**Product:** large gantry robot that prints concrete on site

**Who needs it and why**
- Building firms that print walls and whole small houses in place.
- They want to erect the robot, print, then move it to the next site.

**What it must do**
- Print room: at least 8 m across, 5.5 m along and 6 m high.
- Speed: 500 mm/s across and along, 100 mm/s up and down.
- Payload on the carriage: 150 kg for print head, mortar and a share of the hose.
- Lay 10 l/min of mortar in 20 mm layers, the first layer included.
- Nozzle height changes by no more than 2 mm as the head crosses the span.
- Washed out at the end of a shift without tools.

**Site and interfaces**
- Erected size: at most 14.5 m wide, 11.5 m long and 10.5 m high.
- Complete machine with its ground equipment: at most 11 t. No piece longer than 7 m for transport.
- Stands on concrete that takes M16 anchors and is level within 15 mm either way.
- Supply: 400 V three-phase, 32 A.
- Mortar comes from a separate pump, through a DN 50 hose with a cam coupling that hangs from the pump's jib.
- Outdoors: rain, cement dust and mortar splashes.
- Parked, it withstands a storm wind of 800 Pa.

**Safety**
- Works inside a fence. A stop on the machine, at the gate or at the console also stops the pump.
- If a lifting drive fails, the load stops by itself, without power.

**Making it**
- Volume: 2 machines a year.
- Maker: a steel fabrication shop with some machining.
- Tube comes in 6 m lengths. The milling machine can't take frame members several metres long.

## Design

**Reaching 6 m up under a 10.5 m ceiling**

A fixed bridge with a vertical ram is the obvious gantry. To print at 6 m its ram must also draw 6 m up, so the machine passes 12 m. It loses on height. I lift the whole crossbeam between two towers instead. The towers end at 9,200 mm, and the nozzle hangs from a carriage on the beam.

Each tower stands on a bogie on its own track. A top truss ties the tower heads. It sits in front of them, so the carriage can rise behind it.

A plate column of 750 x 950 mm in 4.5 mm steel weighs about 120 kg/m and offers the wind a full face. Four 100 mm square tubes with 50 mm bracing weigh about 85 kg/m, so the towers are lattices.

**Keeping a tall portal on its wheels**

I estimate the moving mass at 6.3 t. With the beam up, its centre lies near 4.4 m above the rails. Peak travel thrust is 14.2 kN, which tips with 14.2 x 4.4 = 62 kN m. Inner wheels 1,620 mm from the tower's middle resist with 6.3 x 9.81 x 1.62 = 100 kN m. At 900 mm they would give only 56 kN m. The outer wheels can stay at 900 mm. Hooks under one edge of each track's inner rail guard against uplift.

Eight 200 mm wheels carry about 7.7 kN each on average. Each runs on two sealed spherical roller bearings. Four cam followers per bogie grip the inner rail only, so an error in the gauge of a track can't jam its bogie.

Driven wheels would slip on wet rail and let the sides creep out of square. Each side therefore has its own 2 kW servo, 25:1 reducer and module 4 pinion on a fixed rack. Rated thrust is 6.4 x 25 x 0.94 / 0.0424 = 3.5 kN a side. At 3,000 rpm it runs at 533 mm/s.

The tracks stand on pairs of M20 studs, with 19 mm of levelling and 8 mm of sideways shift each way.

**Keeping the beam level as the head crosses**

A flat truss twists under a head hung on one side. A four-chord box needs another 98 kg chord and another braced face, all to be lifted. I choose three 75 x 75 x 4.5 mm chords in a right triangle, 800 mm wide and 760 mm high, braced on all three faces. The upright back carries two size 25 rails, 760 mm apart.

The pins are 10,430 mm apart. The section bends askew, so its effective second moment is about 3.5 x 10^8 mm⁴. A 250 kg carriage, more than the real load, then sags it by 2,450 x 10,430³ / (48 x 210,000 x 3.5 x 10^8) = 0.8 mm. With the bracing and the middle joint I expect about 1 mm. The beam's own weight, about 80 kg/m, adds 5 x 0.78 x 10,430⁴ / (384 x 210,000 x 3.5 x 10^8) = 1.6 mm, and no camber is built in.

The cross drive is a 750 W servo on a 20:1 reducer and a module 2 rack. It gives 1.4 kN and exactly 500 mm/s at 3,000 rpm.

**Lifting it, and catching it**

Rope hoists are cheap to reach with, but they stretch. As the head crosses 8 m, about 1.7 kN moves from one side to the other. Six metres of 10 mm rope, with some 45 mm² of steel, gives 1,700 x 6,000 / (45 x 100,000) = 2.3 mm, more than the whole allowance. Racks on the towers are stiffer.

I estimate the worst beam end at 8.6 kN. A 2 kW servo on a 100:1 reducer gives 6.4 x 100 x 0.94 / 0.0424 = 14.2 kN, and 133 mm/s at full motor speed. The motor's 12 N m brake holds about 28 kN.

A centrifugal safety brake on each slide has its own pinion on the rack. It trips at 0.3 m/s without power and holds 700 / 0.0424 = 16.5 kN.

Each slide runs on four size 35 blocks, 900 mm apart in height and 830 mm across. The beam hangs in bronze bushes on 40 mm pins of 42CrMo4. The left clevises are slotted for 5 mm of float either way; 20 K of sun lengthens the beam by 2.5 mm.

**Moving stiff mortar, then washing it out**

The hose couples to an upturned DN 50 fitting, and a bent pipe feeds a vented hopper. A stirrer passes 12 mm from the hopper's wall so that mortar can't arch. A 72 mm auger sweeps 100 ml a turn, so 150 rpm sweeps 15 l/min. At an estimated 2 bar, conveying takes only 200,000 x 0.0001 / 2π = 3 N m of the drive's 45 N m. The rest is for stirring and friction.

The auger is hardened 420 stainless steel; hopper, barrel and nozzle are 304. It runs in a replaceable polyethylene liner. A hand pin, wing screws and a wing-nut clamp release auger, lid, liner and nozzle. First the beam is raised 720 mm and a stop pressed, and a 700 mm prop goes over the buffer below each slide. The lift then sets the beam down on both, 600 mm up, until its motors' torque falls away, and the isolator is locked. Between washes the props stand on the bogies, held by wing screws. A soft rubber spout folds aside if it meets the slab.

**Straight guides from a welding shop**

At two machines a year, jigs pay and dies don't. Frames are sawn S235 tube and laser-cut plate. The top truss's half chords exceed 6 m, so each is butt welded from two lengths.

Welded tube isn't straight enough for rails. Bright flats are welded on last, then ground on face and datum edge in one set-up and tapped. Tower and beam flanges are ground, welded while bolted in pairs, and reamed for two 16 mm dowels. The slide plates fit the mill, so the lanes for their blocks are milled after welding.

Wheels are turned C45 with hardened treads. The carriage is laser-cut 6061-T6 plate. Servos, reducers, racks, guides, bearings, safety brakes, chains and switchgear are bought.

**Power and stops across three moving axes**

The cabinet rides on the right bogie. Energy chains run along the right track, up the right tower and along the beam. The left bogie is fed over the top truss.

Lowering about 1.6 t at 100 mm/s returns 1.6 kW less losses, so a 1.5 kW braking resistor stands on the cabinet's roof. A stop disables the pump and asks for a ramp down. After 0.5 s the safety controller cuts all torque and the brakes set.

**Erection and service**

Level the tracks 2 mm below mid-height and anchor them, then set the bogies. Bolt on the lower tower sections, run the slides onto their rails, and add the upper sections and the truss. The beam halves are joined round the carriage, lifted in and pinned. The lift and cross drives, bellows, upper chains, cabinet, head and props follow. A wheel rolls out forward once its nose plate and axle are off. Slotted motor plates set the backlash.

**Check against the brief**

*Reach and speed.* Print room: met, with 9.0 x 6.3 x 7.0 m of stroke; the switches act some 40 to 60 mm before the horizontal buffers. Speeds: met, but crossing has no margin. Payload of 150 kg: met on lift thrust, 14.2 against 8.6 kN.

*Printing.* First layer: met on drawn sizes, since the tracks are set 2 mm below mid-height. The spout then reaches 5 mm above the mean slab at the lower switch, so the slab may lie 15 mm low. If the switch acts early, the tracks can go 19 - 15 - 2 = 2 mm lower. Mortar rate: to be tested; 10 l/min needs two thirds of the swept volume. Nozzle level: not shown. The lift drives' correction is to be tested. Without it, over the 9 m stroke the sag under the head and under the beam's own weight changes by about 2.2 mm, plus the beam's twist. At erection the nozzle's height is therefore measured every 500 mm across, within 0.5 mm either way, and the controller raises both slides by what is missing. If all 150 kg of payload then came or went, the sag would change by 150 / 250 x 1 = 0.6 mm. With 1.0 mm between two measurements that makes 1.6 mm, and leaves 0.4 mm for the twist under that load. The beam's three faces enclose 304,000 mm², and the bracing gives each a shear stiffness of about 3 x 10^7 N. Against twist that makes 4 x 304,000² x 3 x 10^7 / (800² + 760² + 1,103²) = 4.6 x 10^12 N mm². The payload hangs some 520 mm from the shear centre, so it turns the beam's middle by 1,470 x 520 x 10,430 / (4 x 4.6 x 10^12) = 0.00043 rad. That lowers the nozzle by 0.2 mm, and makes 1.8 mm in all. Sun can use up the rest: each kelvin between upper and lower chords bends the beam by 0.000012 x 10,430² / (8 x 760) = 0.2 mm. Before release the carriage needs a height sensor that corrects the lift while printing; it isn't in the model yet. Washing: met, with only a hand pin, wing screws and wing nuts to undo.

*Size and site.* Erected size: met, at 13.1 x 10.2 x 9.2 m. Mass: met by estimate, at 9.9 t. Longest piece: met, at 6.1 m. Anchors and levelling: met, with two holes for M16 anchors in each sole plate and 19 mm of adjustment each way. Hose coupling: met. Supply: met with a 25 A main breaker. All drives together could take 29 A, so the controller holds travel to half its rated power while the lift runs faster than 10 mm/s. Lift, travel, and cross with auger then take 12 + 6 + 5.2 = 23.2 A, and the 24 V supplies about 0.5 A.

*Weather.* To be tested. The bellows cover the lift rails only above the slides; below a raised beam the rails rely on black chrome and the blocks' seals. The track racks are guarded over their whole length, but the lift and cross racks have no guard, and need covers before release. The 14 mm mains cable bends at 100 mm radius, so I order a chain cable rated for 7 diameters, 98 mm.

*Storm.* To be tested as a whole. I estimate 13 kN on each parking pin at 1,100 Pa. Over a 60 mm lever that bends the 40 mm pin to about 125 MPa, well inside S355. Tipping is still to be worked out: if that wind's 26 kN acts more than 100 / 26 = 3.8 m above the rails, the hooks and anchors must hold the portal down.

*Safety.* Stops: met, pump included. Lift failure: met on holding force, 16.5 against 8.6 kN, with a drop test to come. The safety brake shares the drive's rack, so a broken rack isn't covered. Whenever someone works below the beam, as at washing, it therefore rests on a removable prop under each slide. Three walls of the prop's 100 mm tube, about 1,250 mm², bear the 8.6 kN at 7 MPa. While the props are being set, only the brakes and the racks hold the beam, so a broken rack is still a risk to whoever reaches under a slide then. That stays open until each slide has a catch that grips the tower or its guide rail instead of the rack.

*Volume.* Two a year: met with jigs and no dies, once grinding is settled: the bolted beam's seats run 2 x 5.0 = 10 m, so the shop needs a guided grinding head of that reach, or a firm that has one.

design.py (build123d, millimetres) builds the pieces and their assembly, and ends with product, the parts list, where each made piece names the folder of its shop programs. Part 1 of 5:

FILE: design.py
"""Large truss gantry robot for printing concrete.

Two lattice towers travel on ground tracks (y), a triangular truss beam rises between them (z), and a
carriage with an auger head crosses the beam (x). Each axis runs by servo, reducer, pinion and rack.
"""

import math
from collections import defaultdict, namedtuple
from contextlib import contextmanager
from functools import cache

from build123d import *


# ------------------------------------------------------------------ stock, materials, finishes
Stock = namedtuple("Stock", "kind w h wall", defaults=(0,))
TUBE_200 = Stock("box", 100, 200, 4.5)
TUBE_200_HEAVY = Stock("box", 100, 200, 6)
TUBE_100 = Stock("box", 100, 100, 4.5)
TUBE_100_HEAVY = Stock("box", 100, 100, 6)
TUBE_75 = Stock("box", 75, 75, 4.5)
TUBE_60 = Stock("box", 60, 60, 3.2)
TUBE_50 = Stock("box", 50, 50, 3.2)
TUBE_50_FLAT = Stock("box", 50, 25, 3.2)
TUBE_40 = Stock("box", 40, 40, 3.2)
RAIL_BAR = Stock("rect", 130, 25)
ROLLER_FLAT = Stock("rect", 80, 20)
CLEAT_BAR = Stock("rect", 30, 30)
SEAT_BAR = Stock("rect", 40, 12.5)
SQUARE_BAR = Stock("rect", 50, 50)
ANGLE_120 = Stock("angle", 120, 120, 15)
ANGLE_60 = Stock("angle", 60, 60, 8)
GROUND_TRAY = Stock("channel", 232, 110, 3)
LIFT_TRAY = Stock("channel", 110, 50, 3)
BEAM_TRAY = Stock("channel", 200, 40, 3)
CHAIN_GUIDE = Stock("rect", 3, 75)
SKIM = 0.5  # comes off the long fitting faces; they are ground, since they exceed the mill's travel
SEAT_H, RAIL_W = SEAT_BAR.h - SKIM, RAIL_BAR.w - 2 * SKIM
CLEAR = {3: 3.4, 4: 4.5, 5: 5.5, 6: 6.6, 8: 9, 10: 11, 12: 13.5, 16: 17.5, 20: 22, 24: 26}  # ISO 273 medium
PITCH = {3: 0.5, 4: 0.7, 5: 0.8, 6: 1, 8: 1.25, 10: 1.5, 12: 1.75, 16: 2, 20: 2.5, 24: 3}  # ISO 261 coarse
HEXAGON = {6: (10, 4, 5.2), 8: (13, 5.3, 6.8), 12: (18, 7.5, 10.8), 16: (24, 10, 14.8),
           20: (30, 12.5, 18), 24: (36, 15, 21.5)}  # across flats, ISO 4017 head, ISO 4032 nut
S235, S355, STAINLESS, ALUMINIUM = "mild steel S235", "structural steel S355", "stainless steel 304", "aluminium 6061-T6"
WHITE, GREY, PALE = "#f1f2f4 paint", "#b9c0cc paint", "#c3c8c2 paint"
SLATE, YELLOW, OCHRE, BLACK = "#7f90a6 paint", "#f5c211 paint", "#ebc070 paint", "black paint"

# ------------------------------------------------------------------ tracks
TOWER_X = 5750  # half the span
GAUGE = 1000
TRACK_SECTION = 5000
TRACK_JOINT_Y = 750
TRACK_Z = 80  # underside of the beams
RAIL_Z = TRACK_Z + TUBE_200.h + RAIL_BAR.h
SLEEPERS = (110, 1120, 2530, 3940, 4940)  # from the joint
FEET = (500, 2700, 4500)  # from the joint
PAN_T = 2
SOLE, WIDE_SOLE, WIDE_SOLE_OUT, SOLE_T = (320, 250), (620, 700), 65, 20
ANCHORS = [(-125, -90), (125, 90)]  # for the site's M16 ground anchors, drilled through once the track is aligned
FOOT_PLATE, FOOT_STUDS, FOOT_SHIFT, STUD_L = (280, 100), [(-95, 0), (95, 0)], 8, 120
LUG_REACH = 70  # from an angle's back to its bolt line
FISH_BOLTS, FISH_Z, SLEEVE_D, SLEEVE_WALL, SLEEVE_HOLE = (60, 230), 230, 26.9, 4.5, 27
BUFFER_Z, STOP_H = 490, 460
STOP_RIB, TRACK_EARTH = 80, [(40, 280)]
FLAG_TOP = 270
GUARD_LENGTH, GUARD_TOP, GUARD_LEG, GUARD_T = 2500, 95, 120, 2
GUARD_SCREWS, GUARD_SCREW_DROP = (400, 2100), 106
RACK_BEAM_BACK = 35  # from the pitch line
TIE_LENGTH, TIE_Z, TIE_Y = 5100, 175, {-1: -4050, 1: 5620}
TIE_PLATE, TIE_BOLTS = (170, 130), (126, 86)

# ------------------------------------------------------------------ bogies
BOGIE_Z = 360  # underside
BOGIE_TOP = BOGIE_Z + TUBE_200_HEAVY.h
INNER_WHEEL_Y, OUTER_WHEEL_Y = 1620, 900
WHEEL_D, WHEEL_W = 200, 80
WHEEL_Z = RAIL_Z + WHEEL_D / 2
WHEEL_GAP = 120  # from the axle to the end of the side beam
CHEEK_T, CHEEK_BACK, CHEEK_FRONT, CHEEK_Z = 12, 240, 134, 330
NOSE_W, NOSE_T = 184, 16
NOSE_CLEAT_X, NOSE_BOLTS_Z = (NOSE_W - CLEAT_BAR.w) / 2, (430, 542)
NOSE_BOLTS, TOE_GAP = [(s * NOSE_CLEAT_X, z - RAIL_Z) for s in (-1, 1) for z in NOSE_BOLTS_Z], 6
NOSE_Y = INNER_WHEEL_Y + CHEEK_FRONT + NOSE_T
HOOK_T, HOOK_BOLTS = 12, [(-28, 70), (28, 70)]  # from the rail's top
PIN_D, PIN_PLAY, PIN_HEAD = 40, 0.02, 14
BEARING_D, BEARING_W = 80, 28  # BS2-2208
BEARING_SEAT = BEARING_D - 0.04  # P7, for a turning outer ring
KEEPER_T, KEEPER_EDGE, KEEPER_SCREWS = 6, 13, [(-25, 30), (25, 30)]  # DIN 15058 pattern
KEEPER_SLOT = KEEPER_T + 0.5
BOGIE_DIAGONAL = Vector(-(GAUGE - TUBE_200_HEAVY.w - 2 * CHEEK_T), INNER_WHEEL_Y - OUTER_WHEEL_Y, 0)
BOGIE_KNEE = Vector(-550, 800, 0)
ROLLER_D, ROLLER_W, COLLAR_D, ECCENTRIC = 52, 24, 24, 1  # KRE52
ROLLER_Y, ROLLER_BAR = 1425, 250
ROLLER_X = (RAIL_W + ROLLER_D) / 2
DECK, BASE_T = (640, 860), 20
TRAVEL_PINION_X = -130  # from the tower's centre
DECK_SWITCHES, DECK_BOX = [(200, -200), (200, 200)], (140, 0)
BRACE_PLATE, BRACE_BOLTS, BRACE_FOOT_T, PAD_T = (190, 110), [(-74, 0), (74, 0)], 12, 16
BRACE_TOP_Z = {-1: 2700, 1: 1790}  # inner, outer
STORM_OUT, STORM_LUGS_Z, STORM_SOCKET_Z = 55, (380, 520), 245  # outboard of the outer beams
STORM_X = (GAUGE + TUBE_200.w) / 2 + STORM_OUT
STORM_GUIDE_D, STORM_GUIDE_WALL, STORM_GUIDE_L, STORM_GUIDE_Z = 54, 6.5, 260, 315
STORM_PIN_D, STORM_HEAD, STORM_TAPER, STORM_DROP, STORM_LOCK = 40, (50, 20), 6, 80, 145
LOCK_PIN_D, LOCK_PIN_L, LOCK_HOLE, CLIP_AT, CLIP_WIRE = 10, 60, 10.2, 55.5, 2.5  # ISO 2341

# ------------------------------------------------------------------ towers and top truss
TOWER_W, TOWER_D, TOWER_H = 750, 950, 9200
CHORD_X, CHORD_Y = (TOWER_W - TUBE_100.w) / 2, (TOWER_D - TUBE_100.w) / 2
CLEAR_W, CLEAR_D = TOWER_W - 2 * TUBE_100.w, TOWER_D - 2 * TUBE_100.w
FIRST_RUNG, BAY, BAYS, SPLICE_BAY = 925, 915, 9, 4
SPLICE_Z = FIRST_RUNG + SPLICE_BAY * BAY
DIAGONAL_INSET = 115
FOOT_T, SPLICE_T, CAP_T = 25, 20 - SKIM, 6
CHORD_Z = BOGIE_TOP + 2 * FOOT_T
LOWER_CHORD = SPLICE_Z - SPLICE_T - CHORD_Z
UPPER_CHORD = TOWER_H - CAP_T - SPLICE_Z - SPLICE_T
FOOT_BOLTS = [(i * CHORD_X, j * (115 + 70 * k)) for i in (-1, 1) for j in (-1, 1) for k in range(4)]
SPLICE_BOLTS = [(i * x, j * y) for i in (-1, 1) for j in (-1, 1)
                for x, y in ((CHORD_X, 290), (CHORD_X, 200), (190, CHORD_Y), (100, CHORD_Y))]
SPLICE_DOWEL, TOWER_DOWEL_L, TOWER_DOWELS = 16, 40, [(-CHORD_X, -340), (-CHORD_X, 340)]  # beside the rails
STOP_ARM, STOP_REACH = 200, 125  # inboard of the tower's face
TRUSS_Z, TRUSS_DEPTH = 8570, 500
TRUSS_HALF = TOWER_X + TOWER_W / 2
TRUSS_POSTS = (*(55 + 1465 * k for k in range(4)), TRUSS_HALF - 40)
TRUSS_RISE = 340  # of a diagonal
TRUSS_PAD_T, TRUSS_PLATE_T = 20, 12
TRUSS_CHORD = (TRUSS_HALF - TRUSS_PLATE_T) / 2  # tube comes in lengths of 6000
TRUSS_Y = -(TOWER_D / 2 + TRUSS_PAD_T + TRUSS_PLATE_T + TUBE_75.w / 2)
TRUSS_PLATE, TRUSS_BOLTS = (300, 620), [(x, z) for x in (-110, 10) for z in (-65, 65)]
TRUSS_CLEAT, CLEAT_BOLTS = (70, 200), [(0, -70), (0, 70)]
TRUSS_FLANGE, FLANGE_BOLTS = (180, 620), [(y, z) for y in (-64, 64) for z in (-270, 0, 270)]

# ------------------------------------------------------------------ guides and drives
Guide = namedtuple("Guide", "w h screw pitch sink block_w block_h block_l holes tap")
GUIDE_35 = Guide(34, 29, 8, 80, 12, 100, 48, 112, (62, 82), 10)  # ISO 12090-1 size 35
GUIDE_25 = Guide(23, 22, 6, 60, 9, 70, 36, 84, (45, 57), 8)  # ISO 12090-1 size 25
RACK_SCREW_PITCH = 125
LOWER_RAIL, UPPER_RAIL, CROSS_RAIL = 4000, 4400, 5000
HELIX = math.degrees(math.acos(0.3 * math.pi))  # 19.53: three teeth to ten modules of rack
Gear = namedtuple("Gear", "module teeth face length screw screw_back sink hub")
GEAR_4 = Gear(4, 20, 39, 2000, 8, 23, 9, 62)
GEAR_2 = Gear(2, 30, 24, 1000, 6, 14, 7, 40)
TIP_ROOM = 2  # from a pinion's tips to the edge of its rack's seat
Reducer = namedtuple("Reducer", "side length spigot circle tap shaft shoulder reach key end_tap plate plate_t slots bolt window")
LARGE = Reducer(142, 190, 130, 165, 10, 40, 11, 87, (12, 8, 70), 12, 260, 20, 210, 12, 200)
SMALL = Reducer(90, 120, 80, 100, 6, 22, 20, 58, (6, 6, 28), 8, 170, 12, 136, 8, 122)
Servo = namedtuple("Servo", "side length spigot circle tap shaft reach flange torque")
SERVO_2000 = Servo(130, 220, 110, 145, 8, 22, 55, 12, 6.4)
SERVO_750 = Servo(80, 135, 70, 90, 5, 19, 35, 8, 2.4)
TRAVEL_RATIO, LIFT_RATIO, CROSS_RATIO, EFFICIENCY = 25, 100, 20, 0.94
TORQUE_LIMIT = 650  # N m at a large pinion: its reducer's rating, set in its drive
JACK_GAP, JACK_W, JACK_BOLT = 5, 40, 45
SWITCH_D, SWITCH_L, SWITCH_GAP = 18, 100, 5  # M18 x 1
FLAG_L, SENSOR_NUT = 50, 4
FIELD_BOX, FIELD_SCREWS = (60, 150, 30), [(0, -66), (0, 66)]
GREASE_TAP, GREASE_AHEAD = 12, 190
GREASE_BRACKET, GREASE_ASIDE, GREASE_DROP = 50, 130, 30  # under the drive deck
BIG_BUFFER, SMALL_BUFFER = 80, 50
LEAD_IN, CLAMP_HUB = 0.5, 56

# ------------------------------------------------------------------ lift slides and crossbeam
LIFT_RAIL_Y, LIFT_PINION_Z = 415, 1250
LIFT_DOWN, LIFT_UP = 20, 7000
SLIDE_W, SLIDE_Z, SLIDE_TOP, RIB_T = 960, 696, 1724, 12
SLIDE_BACK = SEAT_H + GUIDE_35.block_h  # inboard of the tower's face
RIB_BACK, RIB_FRONT, LANE_DEPTH = 62, 170, 2
LIFT_BLOCKS = [(z - LIFT_PINION_Z, s * LIFT_RAIL_Y) for z in (760, 1660) for s in (-1, 1)]
SLIDE_TOOLING = [(x, y) for x in (-380, 200) for y in (-320, 320)]
SLIDE_SWITCHES, SLIDE_BOX = [(-285, 130), (-15, -230)], (0, 330)
PROP_LIFT, PROP_Y, PEG_H, PROP_SCREWS = 600, 800, 100, (30, 75)  # how high the beam rests on its props, and where they are stowed
BELLOWS_W, BELLOWS_DEPTH, BELLOWS_FOLDS, BELLOWS_EAR = 100, 115, 130, 150
BELLOWS_SCREWS = [(136, -30), (136, 30)]
BELLOWS_LENGTH = TOWER_H - CAP_T - SLIDE_TOP - RIB_T
PIN_X, PIN_Y, PIN_Z = 5215, 260, 790
CLEVIS_T, LUG_T, LUG_PLAY, EYE_R, BUSH_D = 20, 25, 4, 55, 48
FORK_W = 2 * (CLEVIS_T + LUG_PLAY) + LUG_T
SHIM_D, SHIM_T = 70, LUG_PLAY - 0.05
ARRESTER = (PIN_Z - LIFT_PINION_Z, 0)  # on the slide plate, between the beam's pins
ARRESTER_D, ARRESTER_L, ARRESTER_FLANGE, ARRESTER_SPIGOT = 150, 170, 160, 100
ARRESTER_BOLTS, ARRESTER_GLANDS = 130, [(0, -30), (0, 30)]
FLOAT, FLOAT_W = 10, PIN_D + 0.1  # slot of the left clevises
BEAM_FRONT_Y, BEAM_BACK_Y, BEAM_Z, BEAM_TOP_Z = -500, 300, 470, 1230  # chord centres
BEAM_HALF, BEAM_BAY, BEAM_BAYS, BEAM_INSET, BEAM_PLATE_T = 5130, 930, 5, 75, 16
BEAM_FLANGE_T = BEAM_PLATE_T - 2 * SKIM
BEAM_WIDE, BEAM_HIGH = BEAM_BACK_Y - BEAM_FRONT_Y, BEAM_TOP_Z - BEAM_Z
BEAM_RUN = BEAM_BAY - 2 * BEAM_INSET
SLOPE = Vector(0, BEAM_WIDE - TUBE_75.w / 2, BEAM_HIGH - TUBE_75.w / 2)
BEAM_FACE_Y, BEAM_FACE_Z = BEAM_BACK_Y + TUBE_75.w / 2, BEAM_TOP_Z + TUBE_75.w / 2
BEAM_CHORDS = [(BEAM_FRONT_Y, BEAM_Z), (BEAM_BACK_Y, BEAM_Z), (BEAM_BACK_Y, BEAM_TOP_Z)]
FRONT_CHORD_BOLT, BACK_CHORD_BOLT = 100, 70  # from the centres of the two pulled chords to the bolts beside them
BEAM_BOLTS = [(BEAM_FRONT_Y + FRONT_CHORD_BOLT, BEAM_Z), *((y, 485) for y in (-150, 30)), (BEAM_BACK_Y - BACK_CHORD_BOLT, BEAM_Z),
              (BEAM_BACK_Y, BEAM_Z + BACK_CHORD_BOLT), *((285, z) for z in (740, 900, 1060)),
              *((-340 + 168 * k, 610 + 160 * k) for k in range(4))]
BEAM_DOWEL_L, BEAM_DOWELS = 30, [(285, 660), (285, 1140)]  # beside the rails

# ------------------------------------------------------------------ carriage and head
CARRIAGE_X, CROSS_STROKE = -1070, 9000
CARRIAGE_Y = BEAM_FACE_Y + SEAT_H + GUIDE_25.block_h
CARRIAGE_T, CARRIAGE_W, CARRIAGE_Z, CARRIAGE_SHOULDER = 15, 1160, 410, 1000
TOP_W, TOP_FRONT_Y, TOP_BACK_Y = 480, 130, 435
TOP_Z = BEAM_FACE_Z + SEAT_H + SMALL.reach + 1 - SMALL.plate_t - CARRIAGE_T
SILL_W, SILL_FRONT_Y, SILL_T = 1240, -30, 6
TOP_SCREWS, SILL_SCREWS = (-228, *range(-20, 221, 60)), range(-540, 541, 120)
CROSS_PINION_X = -130
CROSS_PITCH_Y = BEAM_BACK_Y + GEAR_2.screw_back
CROSS_BLOCKS = [(s * x, z) for x, z in ((400, BEAM_Z), (170, BEAM_TOP_Z)) for s in (-1, 1)]
CROSS_SWITCHES, CROSS_BOX, CROSS_BUFFER_Z = [(-165, 1060), (165, 1060)], (380, 820), 930
TOOL_PLATE, TOOL_T, TOOL_Z, TOOL_BOLTS, TOOL_DOWELS, DOWEL = 250, 15, 655, 200, [(-100, 0), (100, 0)], 10
HEAD_Y, NOZZLE_Z, NOZZLE_BORE, NOZZLE_SPIGOT = 610, 80, 30, 30  # the steel clears the slab with the lift buffers squeezed
SPOUT_Z, SPOUT_D, SPOUT_BORE, HOSE_CLIP_W = 22, 45, 35, 12  # its tip is 7 above the slab at the lower limit sensor
BARREL_D, BARREL_WALL, BARREL_Z, BARREL_RIB_T, BARREL_RIB_R = 88.9, 3, 215, 4, 124
BARREL_BORE = BARREL_D - 2 * BARREL_WALL
FERRULE_D, FERRULE_L, FERRULE_RIM, FERRULE_ANGLE = 106, 22, 2.85, 20  # DIN 32676 for pipe 88.9
CLAMP_BOLT_Y, CLAMP_GAP, CLAMP_EAR = 76, 6, 8
LINER_D, LINER_BORE, LINER_COLLAR, LINER_COLLAR_T = 82.4, 73, 104, 3
LINER_Z = BARREL_Z - FERRULE_L - LINER_COLLAR_T
SEAL_BORE, SEAL_CORD, GROOVE_W, GROOVE_DEPTH = 80, 3, 4, 2.3
SEAL_R = (SEAL_BORE + SEAL_CORD) / 2
LID_D, LID_SLOT, LID_CIRCLE, LID_EAR, LEVEL_AT = 292, 8, 324, 60, (50, -87)
HOPPER_D, HOPPER_T, CONE_Z, SHELL_Z, RIM_Z, RIM_D, RIM_T = 280, 2, 400, 560, 754, 380, 6
LID_Z = RIM_Z + RIM_T
CONE_HOLE, CONE_FLAT, CONE_LIP, CONE_BEND = 78, 52, 24, 12
CRADLES_Z, CRADLE_W, CRADLE_T = (590, 690), 160, 6
SPACER_D, SPACER_L, SPACER_CIRCLE, PILOT_D, PILOT_L = 25, 110, 350, 16, 5
HOLDER_Z = LID_Z + SPACER_L
AUGER_D, AUGER_CORE, AUGER_L, AUGER_LEAD, AUGER_FLIGHT, AUGER_FLANK, AUGER_Z = 72, 35, 200, 40, 5, 10, 260
AUGER_SOCKET, SOCKET_CORNER, AUGER_SPIGOT_L, CROSS_PIN_D, CROSS_PIN_DROP = 22, 0.8, 34, 6, 20
COUPLING_Z = HOLDER_Z + SMALL.plate_t - SMALL.reach  # the floor of its socket
COUPLING_D, SOCKET_L, SOCKET_FIT, SOCKET_PLAY, LOCK_PIN_DROP = 54, 114, 70, 0.15, 30
SHAFT_L, SHAFT_LEAD_IN = COUPLING_Z - 8 - AUGER_Z - AUGER_L, 3
SHAFT_HOLES = [(-CROSS_PIN_DROP, CROSS_PIN_D), (COUPLING_Z - LOCK_PIN_DROP - AUGER_Z - AUGER_L, LOCK_HOLE)]
STIRRER_D, STIRRER_HOLE, STIRRER_BEND, STIRRER_ROOT, STIRRER_R = 16, 16.25, 40, 21, 118
STIRRER_Z, STIRRER_DROP, STIRRER_TAIL = 725, 183, 105
PIPE_D, PIPE_WALL, PIPE_BEND, PIPE_START_X, PIPE_X, PIPE_Z, PIPE_END_Z = 60.3, 3, 180, -650, -102, 1300, 750
ELBOW_R, COUPLER_L = 76, 80
COUPLER_AT = Vector(-ELBOW_R - 5, 0, ELBOW_R)  # from the start of the pipe
STAY_BORE, DOWEL_SLIP = PIPE_D + 0.3, DOWEL + 0.05
STAY_W, STAY_T, STAY_BASE_T, STAYS_Z, STAY_BOLTS = 90, 8, 12, (980, 1100), (60, 170)
STAY_CENTRE = (PIPE_X, (sum(STAYS_Z) + STAY_T) / 2)

# ------------------------------------------------------------------ cable chains and cabinet
# The runs are measured from the bend's centre. A gliding upper run sinks onto the lower one over a ramp, and rises to its end over another.
Chain = namedtuple("Chain", "w h radius pitch fixed_run moving_run ramp rise")
GROUND_CHAIN_X, GROUND_BEND_Y, GROUND_TRAY_L, TRAY_ARMS = 4920, 3400, 4650, (350, 2350, 4350)
GROUND_CHAIN = Chain(220, 50, 100, 90, 4400, GROUND_BEND_Y + NOSE_Y + HOOK_T, 1000, 149)
LIFT_CHAIN_X, LIFT_TRAY_Y, LIFT_BEND_Z, LIFT_TRAY_L, LIFT_ARMS_Z = 5207, 520, 800, 3740, (1600, 3000, 4400)
LIFT_CHAIN = Chain(100, 45, 130, 80, 3700, SLIDE_TOP + RIB_T - LIFT_BEND_Z, 0, 0)
BEAM_CHAIN_Y, BEAM_TRAY_Z, BEAM_TRAY_L = -130, 1100, 4930
BEAM_BEND_X = -3200
BEAM_CHAIN = Chain(80, 35, 100, 70, 700 - BEAM_BEND_X, CARRIAGE_X + TOP_W / 2 - BEAM_BEND_X, 800, 60)
GROUND_GLIDE, BEAM_GLIDE = (2150, GROUND_TRAY_L), (780, 4700)  # along the trays, past the fixed ends
CHAIN_END, CHAIN_END_SCREWS, CHAIN_BOLT_IN, TOW_T, LIFT_TOW_T = (30, 60, 34), (-9, 9), 25, 12, 20
LIFT_TOW_SCREWS, CROSS_TOW_SCREWS = [(135, 220), (135, 310)], (160, 240)
INLET_ARM, INLET_PANEL, INLET_T = 4965, (370, 200), 10  # at the near end of the right track
INLET, INLET_SCREWS, INLET_X, INLET_ROW = (120, 56, 70), [(-75, 0), (75, 0)], 91, 77
ISOLATOR_BOX, REAR_ENTRY = (70, 110, 80), 20
INLET_GLANDS, GLAND_D, GLAND_L, INLET_UP = [(-25, 0), (25, 0)], 24, 15, GROUND_TRAY.wall + GROUND_CHAIN.h / 2
CABINET, CABINET_Y, CABINET_Z, CABINET_WALL = (600, 900, 300), 540, 580, 2  # wide, high, deep
CABINET_FEET = [(x, d) for x in (-220, 220) for d in (50, 250)]
MOUNT_D, MOUNT_H = 40, 30
PANEL, PANEL_UP, PANEL_OFF, PANEL_T = (550, 700), 530, 18, 4
PANEL_SCREWS = [(x, PANEL_UP + y) for x in (-258, 258) for y in (-332, 332)]
ENTRY_UP, ENTRY_HOLES, ENTRY_SCREW_X = 120, [*range(-240, 241, 40), -100, 100], 278
BOARD, BOARD_T, BOARD_AT, BOARD_HOLES, BOARD_OFF = (100, 60), 1.6, (190, 780), (90, 50), 10
BOARD_INLET, BOARD_OUTLETS, TERMINAL_H = (-30, 22), [(-30, -22), (0, -22), (30, -22)], 10
RESISTOR, VENT, VENT_CUT, VENT_T, VENT_SCREWS, FAN_DEPTH = (185, 490, 120), 148, 124, 8, 134, 55
MAINS_D, HYBRID_D, SAFETY_D, BUS_D, EARTH_D, LEAD_D = 14, 12, 12, 8, 6, 5  # cables
TRUNK_D, BRANCH_D = 12, 10  # 4 x 4 and 4 x 2.5 mm2 in the cabinet
ENTRY_CABLES = [MAINS_D, *3 * [HYBRID_D, BUS_D], HYBRID_D, EARTH_D, *2 * [HYBRID_D, BUS_D], SAFETY_D, BUS_D]
LIFT_LANES = (-33, -20, -7, 6, 17, 25.5, 34)  # of the cables across the lift chain
DECK_EARTH, BEAM_EARTH, CARRIAGE_EARTH = [(-80, 300), (-140, 320)], [(200, 1090), (160, 1050)], [(300, 900)]  # M6
BUTTON_Z, BUTTON_BOX = 1100, (70, 70, 55)
# Switchgear: size, and places on the panel
DEVICES = {
    "Large servo drive": ((75, 180, 180), [(-200, 310), (-120, 310), (120, 310), (200, 310)]),
    "Small servo drive": ((60, 180, 170), [(-40, 310), (40, 310)]),
    "Main breaker": ((54, 90, 75), [(-240, 540)]),
    "Mains filter": ((60, 160, 85), [(-175, 540)]),
    "Contactor": ((45, 85, 100), [(-112, 540), (-60, 540)]),
    "Large drive breaker": ((54, 90, 75), [(0, 540), (120, 540)]),
    "Small drive breaker": ((54, 90, 75), [(60, 540)]),
    "Control breaker": ((54, 90, 75), [(180, 540)]),
    "Earth bar": ((24, 120, 25), [(235, 540)]),
    "Motion controller": ((130, 100, 90), [(-175, 780)]),
    "Safety controller": ((70, 100, 115), [(-65, 780)]),
    "Power supply": ((65, 125, 125), [(90, 780), (15, 780)]),  # controls, brakes
}

EAST, NORTH, UP = Vector(1, 0, 0), Vector(0, 1, 0), Vector(0, 0, 1)
BOTH = (-1, 1)
STANDING = (Align.CENTER, Align.CENTER, Align.MIN)
PIECES = {}


# ------------------------------------------------------------------ the list of pieces
def title(function):
    return function.__name__.removeprefix("make_").replace("_", " ").capitalize()


def made(finish, material=S235):
    """Lists a piece that the shop makes."""
    def listed(function):
        PIECES[title(function)] = {"folder": function.__name__.removeprefix("make_"), "material": material, "finish": finish}
        return function
    return listed


def bought(what, finish, material="steel", **more):
    """Lists a piece that is sold as such."""
    def listed(function):
        PIECES[title(function)] = {"bought": what, "finish": finish, "material": material, **more}
        return function
    return listed


def threads(points, d, z0, z1, male=False, pitch=None):
    return [{"male": male, "d": d, "pitch": pitch or PITCH[d], "from": [x, y, z0], "to": [x, y, z1]} for x, y in points]


# ------------------------------------------------------------------ patterns and features
CENTRE = [(0, 0)]


def grid(w, h, centre=(0, 0)):
    """The corners of a rectangle, in turn."""
    return [(centre[0] + i * w / 2, centre[1] + j * h / 2) for i, j in ((-1, -1), (1, -1), (1, 1), (-1, 1))]


def between(x0, x1, y0, y1):
    return [(x0, y0), (x1, y0), (x1, y1), (x0, y1)]


def bolt_circle(d, count=4, start=45):
    turns = [math.radians(start + 360 * k / count) for k in range(count)]
    return [(d / 2 * math.cos(t), d / 2 * math.sin(t)) for t in turns]


def shifted(points, by):
    return [(x + by[0], y + by[1]) for x, y in points]


def frame(origin, z=UP, x=None):
    """A place with its z along z, and its x as near to x as can be."""
    z = Vector(z).normalized()
    x = Vector(x) if x is not None else (NORTH if abs(z.X) > 0.9 else EAST)
    return Location(Plane(origin, x_dir=x - z * x.dot(z), z_dir=z))


def rounds(points, d, z0, z1, mode=Mode.ADD):
    """Bosses along z on the piece in hand."""
    with Locations(*[(x, y, z0) for x, y in points]):
        Cylinder(d / 2, z1 - z0, align=STANDING, mode=mode)


def bores(points, d, z0, z1):
    rounds(points, d, z0, z1, Mode.SUBTRACT)


def block(w, h, z0, z1, centre=(0, 0), mode=Mode.ADD):
    with Locations((*centre, z0)):
        Box(w, h, z1 - z0, align=STANDING, mode=mode)


def drilled(points, into, d, depth):
    """Holes from the given points, in any one direction."""
    with Locations(*[frame(point, into) for point in points]):
        Cylinder(d / 2, depth, align=STANDING, mode=Mode.SUBTRACT)


def stock_section(stock):
    with BuildSketch() as section:
        if stock.kind == "box":
            RectangleRounded(stock.w, stock.h, 2 * stock.wall)
            RectangleRounded(stock.w - 2 * stock.wall, stock.h - 2 * stock.wall, stock.wall, mode=Mode.SUBTRACT)
        elif stock.kind == "angle":
            Rectangle(stock.w, stock.wall, align=Align.MIN)
            Rectangle(stock.wall, stock.h, align=Align.MIN)
        elif stock.kind == "channel":
            Rectangle(stock.w, stock.h, align=(Align.CENTER, Align.MIN))
            with Locations((0, stock.wall)):
                Rectangle(stock.w - 2 * stock.wall, stock.h, align=(Align.CENTER, Align.MIN), mode=Mode.SUBTRACT)
        else:
            Rectangle(stock.w, stock.h)
    return section.sketch


def sawn(stock, length, *holes):
    """A square-cut length along z. Each set of holes is (points, direction, diameter, depth)."""
    section = stock_section(stock)
    with BuildPart() as bar:
        extrude(section, amount=length)
        for points, into, d, depth in holes:
            drilled(points, into, d, depth)
    return bar.part


def mitred(stock, run, side, first=None, last=None):
    """A strut whose axis spans run, with its x toward side. Its ends lie on faces square to first and last."""
    lying = Plane(frame((0, 0, 0), run, side))
    first, last = (lying.to_local_coords(side if face is None else face) for face in (first, last))
    section = stock_section(stock)
    with BuildPart() as strut:
        extrude(section, amount=run.length + 2 * stock.w, both=True)
        split(bisect_by=Plane((0, 0, 0), z_dir=first), keep=Keep.TOP)
        split(bisect_by=Plane((0, 0, run.length), z_dir=last), keep=Keep.BOTTOM)
    return strut.part


def plate(outline, thickness, *holes, corner=5, windows=()):
    """A flat piece on z = 0 with round corners. Each set of holes is (points, diameter)."""
    with BuildPart() as flat:
        with BuildSketch():
            with BuildLine():
                FilletPolyline(*outline, radius=corner, close=True)
            make_face()
            for window in windows:
                with BuildLine():
                    FilletPolyline(*window, radius=thickness, close=True)
                make_face(mode=Mode.SUBTRACT)
        extrude(amount=thickness, dir=UP)
        for points, d in holes:
            bores(points, d, 0, thickness)
    return flat.part


def ring(outside, inside, length, *holes, edge=0):
    """A disc, sleeve or tube on z = 0."""
    with BuildPart() as sleeve:
        with BuildSketch():
            Circle(outside / 2)
            Circle(inside / 2, mode=Mode.SUBTRACT)
        extrude(amount=length)
        if edge:
            chamfer(sleeve.edges().filter_by(GeomType.CIRCLE), edge)
        for points, d in holes:
            bores(points, d, 0, length)
    return sleeve.part


def spaced(length, pitch):
    """Holes at a pitch, evenly in from both ends."""
    count = length // pitch
    return [(length - (count - 1) * pitch) / 2 + k * pitch for k in range(count)]


def seat(length, pitch, tap, shift=0):
    """A bright flat that carries a rail or rack on its +y face; its +x edge is the datum from which that is set with a step gauge.

    The seats go on a frame last, after stress relief: clamped to a straight jig, not to the tubes, and stitch welded.
    Then the faces and datum edges of all its seats are ground in one set-up, and their holes are tapped from a jig on those edges."""
    with BuildPart() as strip:
        block(SEAT_BAR.w - SKIM, SEAT_H, 0, length, (-SKIM / 2, -SKIM / 2))
        drilled([(-shift, SEAT_BAR.h / 2, z) for z in spaced(length, pitch)], -NORTH, tap, SEAT_BAR.h)
    return strip.part


def rail_seat(length, guide):
    return seat(length, guide.pitch, guide.screw)


def seat_shift(gear):
    """A rack's seat lies so far behind the line of its screws, to leave the pinion's tips free."""
    return SEAT_BAR.w / 2 + TIP_ROOM + gear.module - gear.screw_back


def rack_seat(length, gear):
    return seat(length, RACK_SCREW_PITCH, gear.screw, seat_shift(gear))


def turned(outline):
    """A piece round z, from its half section as (r, z)."""
    with BuildPart() as piece:
        with BuildSketch(Plane.XZ):
            Polygon(*outline, align=None)
        revolve(axis=Axis.Z)
    return piece.part


def slotted(blank, points, width, shift):
    """A flat piece with slots along x, in which a pin can shift so far either way."""
    with BuildPart() as flat:
        add(blank)
        with BuildSketch():
            with Locations(*points):
                SlotCenterToCenter(2 * shift, width)
        extrude(amount=blank.bounding_box().max.Z, mode=Mode.SUBTRACT)
    return flat.part


def pitch_radius(gear):
    return gear.module * gear.teeth / math.cos(math.radians(HELIX)) / 2


def tooth_pitch(gear):
    return 2 * math.pi * pitch_radius(gear) / gear.teeth


# ------------------------------------------------------------------ track pieces
@made(PALE)
def make_sole_plate():
    return plate(grid(*SOLE), SOLE_T, (FOOT_STUDS, 20), (ANCHORS, CLEAR[16]))


@made(PALE)
def make_wide_sole_plate():
    return plate(grid(*WIDE_SOLE, (WIDE_SOLE_OUT, 0)), SOLE_T, (FOOT_STUDS, 20), (ANCHORS, CLEAR[16]))


@made(GREY)
def make_foot_plate():
    """Lies under a track beam with a stud on each side, so that a wheel's load goes straight down; its slots set the line."""
    return slotted(plate(grid(*FOOT_PLATE), BASE_T), FOOT_STUDS, CLEAR[20], FOOT_SHIFT)


@made(GREY)
def make_track_beam():
    up = FISH_Z - TRACK_Z - TUBE_200.h / 2
    return sawn(TUBE_200, TRACK_SECTION, ([(TUBE_200.w / 2, up, z) for z in FISH_BOLTS], -EAST, SLEEVE_HOLE, TUBE_200.w))


@made(GREY)
def make_crush_sleeve():
    """Carries a fishplate bolt's pull across the hollow beam."""
    return ring(SLEEVE_D, SLEEVE_D - 2 * SLEEVE_WALL, TUBE_200.w)


@made("#ccd1d8 paint", S355)
def make_running_rail():
    """Its edges guide the bogie: it is welded in the jig of the rack's seat, and they are ground in one set-up with that.

    The edges and the wheel path are masked from the paint."""
    return sawn(RAIL_BAR._replace(w=RAIL_W), TRACK_SECTION)


@made(GREY)
def make_sleeper():
    return sawn(TUBE_100, GAUGE - TUBE_200.w)


@made("#8f94a0 paint", "steel DC01")
def make_track_pan():
    """Floors a quarter of a track; it drains at the notches, which leave the studs and anchors open from above."""
    with BuildPart() as pan:
        with BuildSketch():
            Rectangle(GAUGE - TUBE_200.w - 20, TRACK_SECTION / 2 - 4)
            with Locations(*[(s * GAUGE / 2, y - 0.75 * TRACK_SECTION) for s in BOTH for y in FEET[1:]]):
                RectangleRounded(*SOLE, 10, mode=Mode.SUBTRACT)
        extrude(amount=PAN_T)
    return pan.part


@made(GREY, S355)
def make_levelling_lug():
    return sawn(ANGLE_120, ANGLE_120.w, ([(LUG_REACH, 0, ANGLE_120.w / 2)], NORTH, CLEAR[20], ANGLE_120.wall))


@made(GREY)
def make_rack_beam():
    screws = [(TUBE_100.w / 2, 0, start + z) for start in (0, GUARD_LENGTH) for z in GUARD_SCREWS]
    return sawn(TUBE_100_HEAVY, TRACK_SECTION, (screws, -EAST, 5, TUBE_100_HEAVY.wall))


@made(GREY)
def make_track_rack_seat():
    return rack_seat(TRACK_SECTION, GEAR_4)


def folded_angle(leg, upstand, width, t):
    """Sheet with one square bend of radius t: the leg lies on z = 0 toward +y, and the upstand's back is y = 0."""
    with BuildPart() as sheet:
        with BuildSketch(Plane.YZ) as section:
            Polygon((0, 0), (leg, 0), (leg, t), (t, t), (t, upstand), (0, upstand), align=None)
            fillet(section.vertices().sort_by_distance((t, t, 0))[0], t)
            fillet(section.vertices().sort_by_distance((0, 0, 0))[0], 2 * t)
        extrude(amount=width / 2, both=True)
    return sheet.part


@made(OCHRE, "steel DC01")
def make_rack_guard():
    """Its roof reaches 4 past the tips of the teeth; the pinion's teeth run under it."""
    blank = folded_angle(GUARD_LEG, GUARD_TOP, GUARD_LENGTH - 2, GUARD_T)
    with BuildPart() as guard:
        add(blank)
        bores([(x - GUARD_LENGTH / 2, GUARD_SCREW_DROP) for x in GUARD_SCREWS], CLEAR[5], 0, GUARD_T)
    return guard.part


@made(GREY)
def make_fishplate():
    return plate(grid(2 * FISH_BOLTS[1] + 70, 70), 12, ([(s * x, 0) for s in BOTH for x in FISH_BOLTS], CLEAR[16]))


@made(GREY)
def make_end_stop():
    return plate(grid(RAIL_BAR.w, STOP_H, (0, STOP_H / 2)), BASE_T, ([(0, BUFFER_Z - TRACK_Z)], 12), (TRACK_EARTH, 8))


@made(GREY)
def make_stop_rib():
    return plate([(0, 0), (STOP_RIB, 0), (STOP_RIB, RAIL_Z - TRACK_Z + 40), (STOP_RIB / 2, STOP_H), (0, STOP_H)], BASE_T)


@made(GREY)
def make_travel_flag():
    return sawn(TUBE_100, (GAUGE - TUBE_200.w) / 2 - DECK_SWITCHES[0][0] + 30)


@made(WHITE)
def make_gauge_tie():
    """One half of a tie for setting out the tracks, on a foot at mid-span; in use the anchors hold the gauge."""
    return sawn(TUBE_75, TIE_LENGTH)


@made(WHITE)
def make_tie_plate():
    return plate(grid(*TIE_PLATE), BRACE_FOOT_T, (grid(*TIE_BOLTS), CLEAR[12]))


@made(GREY)
def make_tie_pad():
    return plate(grid(*TIE_PLATE), PAD_T, (grid(*TIE_BOLTS), 12))


@made(GREY)
def make_tray_arm():
    return sawn(TUBE_50, TOWER_X - (GAUGE + TUBE_200.w) / 2 - GROUND_CHAIN_X + GROUND_TRAY.w / 2)


def chain_bolts(chain):
    """Across the chain's fixed end."""
    return [s * (chain.w / 2 - 18) for s in BOTH]


def tray(stock, length, points):
    return sawn(stock, length, ([(x, 0, z) for x, z in points], NORTH, CLEAR[6], stock.wall))


@made(GREY)
def make_near_ground_tray():
    anchor = TRACK_JOINT_Y - GROUND_BEND_Y + GROUND_CHAIN.fixed_run + CHAIN_BOLT_IN
    return tray(GROUND_TRAY, GROUND_TRAY_L, [(x, anchor) for x in chain_bolts(GROUND_CHAIN)])


SUPPLY_AT, SAFETY_AT = (-INLET_X, 0), (INLET_X, 0)
MAINS_SWITCH_AT, TRACK_BUTTON_AT = (-INLET_X, INLET_ROW), (INLET_X, INLET_ROW)


@made(GREY)
def make_inlet_panel():
    """Faces away from the portal's path. The connectors lie level with the chain; the switches above them are wired from behind."""
    glands, screws = ([point for at in (SUPPLY_AT, SAFETY_AT) for point in shifted(points, at)] for points in (INLET_GLANDS, INLET_SCREWS))
    tabs = [(x + along, y) for size, (x, y) in ((ISOLATOR_BOX, MAINS_SWITCH_AT), (BUTTON_BOX, TRACK_BUTTON_AT)) for _, along in tab_screws(size)]
    return plate(grid(*INLET_PANEL, (0, INLET_PANEL[1] / 2 - TUBE_50.h - INLET_UP)), INLET_T, (glands, CLEAR[GLAND_D]), (screws, 6), (tabs, 4),
                 ([*shifted(INLET_GLANDS, MAINS_SWITCH_AT), TRACK_BUTTON_AT], REAR_ENTRY))


GROUND_DECK = Stock("channel", GROUND_CHAIN.w, GROUND_CHAIN.h, 3)
BEAM_DECK = Stock("channel", BEAM_CHAIN.w, BEAM_CHAIN.h, 3)


@made(GREY)
def make_ground_glide_deck():
    """Carries the chain's upper run where the lower one has ended."""
    return sawn(GROUND_DECK, GROUND_GLIDE[1] - GROUND_GLIDE[0])


@made(GREY)
def make_far_ground_tray():
    return sawn(GROUND_TRAY, GROUND_TRAY_L)


# ------------------------------------------------------------------ bogie pieces
@made(WHITE)
def make_inner_side_beam():
    return sawn(TUBE_200_HEAVY, 2 * (INNER_WHEEL_Y - WHEEL_GAP))


@made(WHITE)
def make_outer_side_beam():
    return sawn(TUBE_200_HEAVY, 2 * (OUTER_WHEEL_Y - WHEEL_GAP))


@made(WHITE)
def make_bogie_cross_beam():
    return sawn(TUBE_200_HEAVY, GAUGE - TUBE_200_HEAVY.w)


@made(WHITE)
def make_bogie_diagonal():
    return mitred(TUBE_75, BOGIE_DIAGONAL, -EAST)


@made(WHITE)
def make_bogie_knee():
    return mitred(TUBE_75, BOGIE_KNEE, -EAST, first=NORTH)


@made(WHITE)
def make_wheel_cheek():
    outline = between(-CHEEK_BACK, CHEEK_FRONT, CHEEK_Z - WHEEL_Z, BOGIE_TOP - WHEEL_Z)
    return plate(outline, CHEEK_T, (CENTRE, PIN_D), (KEEPER_SCREWS, 8), corner=2)


@made(WHITE)
def make_nose_plate():
    """Keeps toes from the wheel, which rolls out forward when this is unbolted."""
    return plate(between(-NOSE_W / 2, NOSE_W / 2, TOE_GAP, BOGIE_TOP - RAIL_Z), NOSE_T, (HOOK_BOLTS, 16), (NOSE_BOLTS, CLEAR[12]))


@made(WHITE)
def make_nose_cleat():
    return sawn(CLEAT_BAR, BOGIE_TOP - CHEEK_Z, ([(0, CLEAT_BAR.h / 2, z - CHEEK_Z) for z in NOSE_BOLTS_Z], -NORTH, 12, CLEAT_BAR.h))


@made(WHITE, S355)
def make_rail_hook():
    """Pushes stones off the rail's top, and reaches under its edge against tipping."""
    edge, under, web = RAIL_BAR.w / 2 + 6, -RAIL_BAR.h - 3, TUBE_200.w / 2 + 5
    outline = [(-edge, 2), (edge, 2), (edge, under), (web, under), (web, under - 22), (edge + 40, under - 22),
               (edge + 40, 105), (-edge, 105)]
    return plate(outline, HOOK_T, (HOOK_BOLTS, CLEAR[16]), corner=3)


@made(WHITE)
def make_roller_bar():
    studs = [(0, ROLLER_FLAT.h / 2, ROLLER_BAR / 2 + s * ROLLER_X) for s in BOTH]
    return sawn(ROLLER_FLAT, ROLLER_BAR, (studs, -NORTH, COLLAR_D, ROLLER_FLAT.h))


def drive_holes(reducer, centre):
    """The window and tapped holes under a motor plate."""
    return ([centre], reducer.window), (grid(reducer.slots, reducer.slots, centre), reducer.bolt)


@made(WHITE)
def make_drive_deck():
    return plate(grid(*DECK), BASE_T, *drive_holes(LARGE, (TRAVEL_PINION_X, 0)),
                 (DECK_SWITCHES, SWITCH_D), (shifted(FIELD_SCREWS, DECK_BOX), 5), (DECK_EARTH, 6))


@made(WHITE)
def make_lubricator_bracket():
    return plate(grid(GREASE_BRACKET, GREASE_BRACKET, (0, GREASE_DROP - GREASE_BRACKET / 2)), BASE_T, (CENTRE, GREASE_TAP), corner=3)


STORM_OUTLINE = [(-STORM_OUT, -100), (-25, -100), (50, -40), (50, 40), (-25, 100), (-STORM_OUT, 100)]  # about the pin


@made(WHITE)
def make_storm_lug():
    return plate(STORM_OUTLINE, BASE_T, (CENTRE, STORM_GUIDE_D + 0.3))


@made(GREY)
def make_storm_socket():
    """On the track, at the parking place; the slot allows for the gauge."""
    return slotted(plate(STORM_OUTLINE, BASE_T), CENTRE, STORM_PIN_D + 2, 4)


@made(WHITE, S355)
def make_storm_guide():
    tube = ring(STORM_GUIDE_D, STORM_GUIDE_D - 2 * STORM_GUIDE_WALL, STORM_GUIDE_L)
    with BuildPart() as guide:
        add(tube)
        drilled([(0, STORM_GUIDE_D / 2, STORM_LOCK)], -NORTH, LOCK_HOLE, STORM_GUIDE_D)
    return guide.part


@made("zinc steel", S355)
def make_storm_pin():
    """Drawn stowed. Dropped into its socket and locked by the upper hole, it bears 13 kN, its half of a wind of 1100 Pa, at 125 MPa."""
    r, shank, (head, high) = STORM_PIN_D / 2, STORM_GUIDE_L + STORM_DROP, STORM_HEAD
    blank = turned([(0, 0), (r - STORM_TAPER, 0), (r, STORM_TAPER), (r, shank), (head / 2, shank), (head / 2, shank + high), (0, shank + high)])
    with BuildPart() as pin:
        add(blank)
        drilled([(0, r, STORM_LOCK + z) for z in (0, STORM_DROP)], -NORTH, LOCK_HOLE, STORM_PIN_D)
    return pin.part


def tower_ring(thickness, *holes):
    return plate(grid(TOWER_W, TOWER_D), thickness, *holes, windows=[grid(CLEAR_W, CLEAR_D)])


@made(WHITE)
def make_tower_seat():
    return tower_ring(FOOT_T, (FOOT_BOLTS, 24))


@made(WHITE)
def make_brace_pad():
    return plate(grid(*BRACE_PLATE), PAD_T, (BRACE_BOLTS, 12))


@made(WHITE)
def make_buffer_pad():
    return plate(grid(TUBE_100.w, TUBE_100.w), PAD_T, (CENTRE, 12))


@made(WHITE)
def make_cabinet_bearer():
    gap = CABINET_Y - TOWER_D / 2
    mounts = [(ANGLE_60.w / 2, 0, gap + d) for x, d in CABINET_FEET if x > 0]
    return sawn(ANGLE_60, gap + CABINET[2] - 20, (mounts, NORTH, 8, ANGLE_60.wall))


@made("blackened steel", "steel C45")
def make_wheel():
    """Hardened on the tread, with a bearing seat in each side."""
    with BuildPart() as wheel:
        Cylinder(WHEEL_D / 2, WHEEL_W, align=STANDING)
        bores(CENTRE, BEARING_D - 10, 0, WHEEL_W)
        for z in (0, WHEEL_W - BEARING_W):
            bores(CENTRE, BEARING_SEAT, z, z + BEARING_W)
        rims = wheel.edges().filter_by(GeomType.CIRCLE).group_by(Axis.Z)
        chamfer(rims[0] + rims[-1], 1)
    return wheel.part


def kept_pin(grip):
    """A fixed pin from z = 0 down through its grip, with a slot for the keeper plate above."""
    with BuildPart() as pin:
        rounds(CENTRE, PIN_D - PIN_PLAY, -grip - 3, PIN_HEAD)
        chamfer(pin.edges().filter_by(GeomType.CIRCLE), 1)
        block(PIN_D, PIN_D, 0, KEEPER_SLOT, (0, KEEPER_EDGE + PIN_D / 2), Mode.SUBTRACT)
    return pin.part


@made("blackened steel", "alloy steel 42CrMo4")
def make_axle():
    return kept_pin(TUBE_200_HEAVY.w + 2 * CHEEK_T)


@made("blackened steel")
def make_bearing_spacer():
    return ring(PIN_D + 10, PIN_D + 0.3, WHEEL_W - 2 * BEARING_W)


@made("blackened steel")
def make_wheel_spacer():
    return ring(PIN_D + 10, PIN_D + 0.3, (TUBE_200_HEAVY.w - WHEEL_W) / 2 - 0.25)


@made("zinc steel")
def make_keeper_plate():
    return plate(between(-40, 40, KEEPER_EDGE + 0.1, 44), KEEPER_T, (KEEPER_SCREWS, CLEAR[8]), corner=3)


def brace_run(side, end=1):
    """From over a wheel to a tower chord; side is -1 inboard and 1 outboard."""
    wheel_y = OUTER_WHEEL_Y if side > 0 else INNER_WHEEL_Y
    rise = BRACE_TOP_Z[side] - BOGIE_TOP - 2 * PAD_T - BRACE_FOOT_T
    return Vector(side * (CHORD_X - GAUGE / 2), end * (TOWER_D / 2 + LUG_REACH - wheel_y), rise)


@made(WHITE)
def make_inner_brace():
    return mitred(TUBE_60, brace_run(-1), UP)


@made(WHITE)
def make_outer_brace():
    return mitred(TUBE_60, brace_run(1), UP)


@made(WHITE)
def make_brace_foot():
    return plate(grid(*BRACE_PLATE), BRACE_FOOT_T, (BRACE_BOLTS, CLEAR[12]))


@made(WHITE)
def make_brace_bracket():
    bolts = [(LUG_REACH, 0, BRACE_PLATE[0] / 2 + x) for x, _ in BRACE_BOLTS]
    return sawn(ANGLE_120, BRACE_PLATE[0], (bolts, NORTH, CLEAR[12], ANGLE_120.wall))


# ------------------------------------------------------------------ tower pieces
@made(WHITE)
def make_tower_foot():
    return tower_ring(FOOT_T, (FOOT_BOLTS, CLEAR[24]))


@made(WHITE)
def make_tower_flange():
    """Ground on the joint. A pair stays bolted together while the tower is welded, its dowel holes are reamed and its seats are ground."""
    return tower_ring(SPLICE_T, (SPLICE_BOLTS, CLEAR[20]), (TOWER_DOWELS, SPLICE_DOWEL))

@made(WHITE)
def make_tower_cap():
    """An open frame, with an ear on the inboard side for each bellows."""
    x, y, ear, neck = TOWER_W / 2, TOWER_D / 2, TOWER_W / 2 + BELLOWS_EAR, 2 * LIFT_RAIL_Y - TOWER_D / 2
    outline = [(x, -y), (x, y), (-ear, y), (-ear, neck), (-x, neck), (-x, -neck), (-ear, -neck), (-ear, -y)]
    screws = [(-x - u, s * LIFT_RAIL_Y + v) for s in BOTH for u, v in BELLOWS_SCREWS]
    return plate(outline, CAP_T, (screws, 6), windows=[grid(CLEAR_W, CLEAR_D)])


@made(WHITE)
def make_lower_chord():
    return sawn(TUBE_100, LOWER_CHORD)


@made(WHITE)
def make_upper_chord():
    return sawn(TUBE_100, UPPER_CHORD)


@made(WHITE)
def make_short_rung():
    return sawn(TUBE_50, CLEAR_W)


@made(WHITE)
def make_long_rung():
    return sawn(TUBE_50, CLEAR_D)


@made(WHITE)
def make_short_cap_tube():
    return sawn(TUBE_100, CLEAR_W)


@made(WHITE)
def make_long_cap_tube():
    return sawn(TUBE_100, CLEAR_D)


@made(WHITE)
def make_short_diagonal():
    return mitred(TUBE_50, Vector(CLEAR_W, 0, BAY - 2 * DIAGONAL_INSET), EAST)


@made(WHITE)
def make_long_diagonal():
    return mitred(TUBE_50, Vector(CLEAR_D, 0, BAY - 2 * DIAGONAL_INSET), EAST)


@made(WHITE)
def make_lower_rack_post():
    return sawn(TUBE_50_FLAT, LOWER_CHORD)


@made(WHITE)
def make_upper_rack_post():
    return sawn(TUBE_50_FLAT, UPPER_CHORD - TUBE_100.h)


@made(WHITE)
def make_tower_rack_seat():
    return rack_seat(2 * GEAR_4.length, GEAR_4)


@made(WHITE)
def make_lower_rail_seat():
    return rail_seat(LOWER_RAIL, GUIDE_35)


@made(WHITE)
def make_upper_rail_seat():
    return rail_seat(UPPER_RAIL, GUIDE_35)


@made(WHITE)
def make_stop_arm():
    return sawn(TUBE_100, STOP_ARM)


STOP_POST_Z = SLIDE_TOP + RIB_T + LIFT_UP + BIG_BUFFER + PAD_T


@made(WHITE)
def make_stop_post():
    return sawn(TUBE_75, TOWER_H - CAP_T - TUBE_100.h - STOP_POST_Z)


@made(WHITE)
def make_switch_flag():
    """Solid, since the sensor looks at its end."""
    return sawn(SQUARE_BAR, FLAG_L)


def tab_screws(size):
    """The two fixing holes of a housing of this size."""
    return [(0, s * (size[1] / 2 + 8)) for s in BOTH]


@made(WHITE)
def make_button_plate():
    return plate(grid(BUTTON_BOX[0], BUTTON_BOX[1] + 60), 10, (tab_screws(BUTTON_BOX), 4))


# ------------------------------------------------------------------ top truss pieces
@made(WHITE)
def make_truss_chord():
    """Two of these, butt welded, make each chord of a truss half."""
    return sawn(TUBE_75, TRUSS_CHORD)


@made(WHITE)
def make_truss_post():
    return sawn(TUBE_60, TRUSS_DEPTH - TUBE_75.h)


def truss_run(bay, rise=TRUSS_RISE):
    return Vector(TRUSS_POSTS[bay + 1] - TRUSS_POSTS[bay] - TUBE_60.w, 0, rise)


@made(WHITE)
def make_truss_diagonal():
    return mitred(TUBE_50, truss_run(0), EAST)


@made(WHITE)
def make_truss_end_diagonal():
    return mitred(TUBE_50, truss_run(3), EAST)


@made(WHITE)
def make_truss_flange():
    return plate(grid(*TRUSS_FLANGE), TRUSS_PLATE_T, (FLANGE_BOLTS, CLEAR[16]))


@made(WHITE)
def make_truss_plate():
    return plate(grid(*TRUSS_PLATE), TRUSS_PLATE_T, (TRUSS_BOLTS, CLEAR[16]))


@made(WHITE)
def make_truss_pad():
    return plate(grid(*TRUSS_PLATE), TRUSS_PAD_T, (TRUSS_BOLTS, 16))


@made(WHITE)
def make_truss_cleat():
    return plate(grid(*TRUSS_CLEAT), TRUSS_PLATE_T, (CLEAT_BOLTS, CLEAR[16]))


@made(WHITE)
def make_cleat_pad():
    return plate(grid(*TRUSS_CLEAT), TRUSS_PAD_T, (CLEAT_BOLTS, 16))


# ------------------------------------------------------------------ lift slide pieces
def block_screws(guide, centres):
    return [point for centre in centres for point in grid(*guide.holes, centre)]


LANE_EDGES = (GUIDE_35.block_w / 2 - LIFT_RAIL_Y, LIFT_RAIL_Y - GUIDE_35.block_w / 2 - 1)  # the first is the blocks' datum


@made(GREY)
def make_slide_plate():
    """Its x points up the tower, from the pinion's axis. The blocks sit on z = 0, in two lanes that are milled after welding."""
    low, high = SLIDE_Z - LIFT_PINION_Z, SLIDE_TOP - LIFT_PINION_Z
    blank = plate(between(low, high, -SLIDE_W / 2, SLIDE_W / 2), BASE_T + LANE_DEPTH, *drive_holes(LARGE, (0, 0)),
                  (block_screws(GUIDE_35, LIFT_BLOCKS), CLEAR[GUIDE_35.tap]), ([ARRESTER], ARRESTER_SPIGOT),
                  (grid(ARRESTER_BOLTS, ARRESTER_BOLTS, ARRESTER), 12), ([(GREASE_AHEAD, -pitch_radius(GEAR_4))], GREASE_TAP),
                  (SLIDE_SWITCHES, SWITCH_D), (shifted(FIELD_SCREWS, SLIDE_BOX), 5), (SLIDE_TOOLING, CLEAR[6]),
                  windows=[between(250, 400, -300, 300), between(-340, -200, -170, 70)])
    with BuildPart() as slide:
        with Locations((0, 0, -LANE_DEPTH)):
            add(blank)
        for side, edge in zip(BOTH, LANE_EDGES):
            block(high - low, SLIDE_W, -LANE_DEPTH, 0, ((low + high) / 2, edge + side * SLIDE_W / 2), Mode.SUBTRACT)
    return slide.part


@made(GREY)
def make_slide_top_rib():
    bellows = [(u, s * LIFT_RAIL_Y + v) for s in BOTH for u, v in BELLOWS_SCREWS]
    tow = [(u, -y) for u, y in LIFT_TOW_SCREWS]
    return plate(between(RIB_BACK, RIB_FRONT, -SLIDE_W / 2, SLIDE_W / 2), RIB_T, (bellows + tow, 6))


@made(GREY)
def make_slide_foot():
    return plate(between(RIB_BACK, RIB_FRONT, -100, 100), BASE_T)


@made(YELLOW)
def make_slide_prop():
    """Set over the low buffer, on its pad, it carries the slide's foot while someone works below the beam. Drawn stowed."""
    length = SLIDE_Z - BASE_T + PROP_LIFT - BOGIE_TOP - PAD_T
    return sawn(TUBE_100, length, ([(0, -TUBE_100.w / 2, z) for z in PROP_SCREWS], NORTH, CLEAR[6], TUBE_100.wall))


@made(WHITE)
def make_prop_peg():
    """Stands inside a stowed prop, against the wall that is screwed to it; welded on its other sides."""
    return sawn(ROLLER_FLAT, PEG_H, ([(0, -ROLLER_FLAT.h / 2, z) for z in PROP_SCREWS], NORTH, 6, ROLLER_FLAT.h))


def eye(reach, thickness, bore, slot=0, screws=()):
    """A lug that stands on x = -reach, with its pin at the origin."""
    with BuildPart() as lug:
        with BuildSketch():
            Circle(EYE_R)
            Rectangle(reach, 2 * EYE_R, align=(Align.MAX, Align.CENTER))
            if slot:
                SlotCenterToCenter(slot, bore, mode=Mode.SUBTRACT)
            else:
                Circle(bore / 2, mode=Mode.SUBTRACT)
        extrude(amount=thickness)
        if screws:
            bores(screws, 8, 0, thickness)
    return lug.part


CLEVIS_REACH = TOWER_X - TOWER_W / 2 - SLIDE_BACK - BASE_T - PIN_X


@made(GREY, S355)
def make_clevis():
    return eye(CLEVIS_REACH, CLEVIS_T, PIN_D, screws=KEEPER_SCREWS)


@made(GREY, S355)
def make_slotted_clevis():
    """Lets the left end of the beam float along the span."""
    return eye(CLEVIS_REACH, CLEVIS_T, FLOAT_W, slot=FLOAT, screws=KEEPER_SCREWS)


@made("blackened steel", "alloy steel 42CrMo4")
def make_beam_pin():
    return kept_pin(FORK_W)


@made("bronze", "phosphor bronze")
def make_beam_bush():
    """Pressing it in closes its bore by 0.1."""
    return ring(BUSH_D + 0.09, PIN_D + 0.18, LUG_T, edge=LEAD_IN)
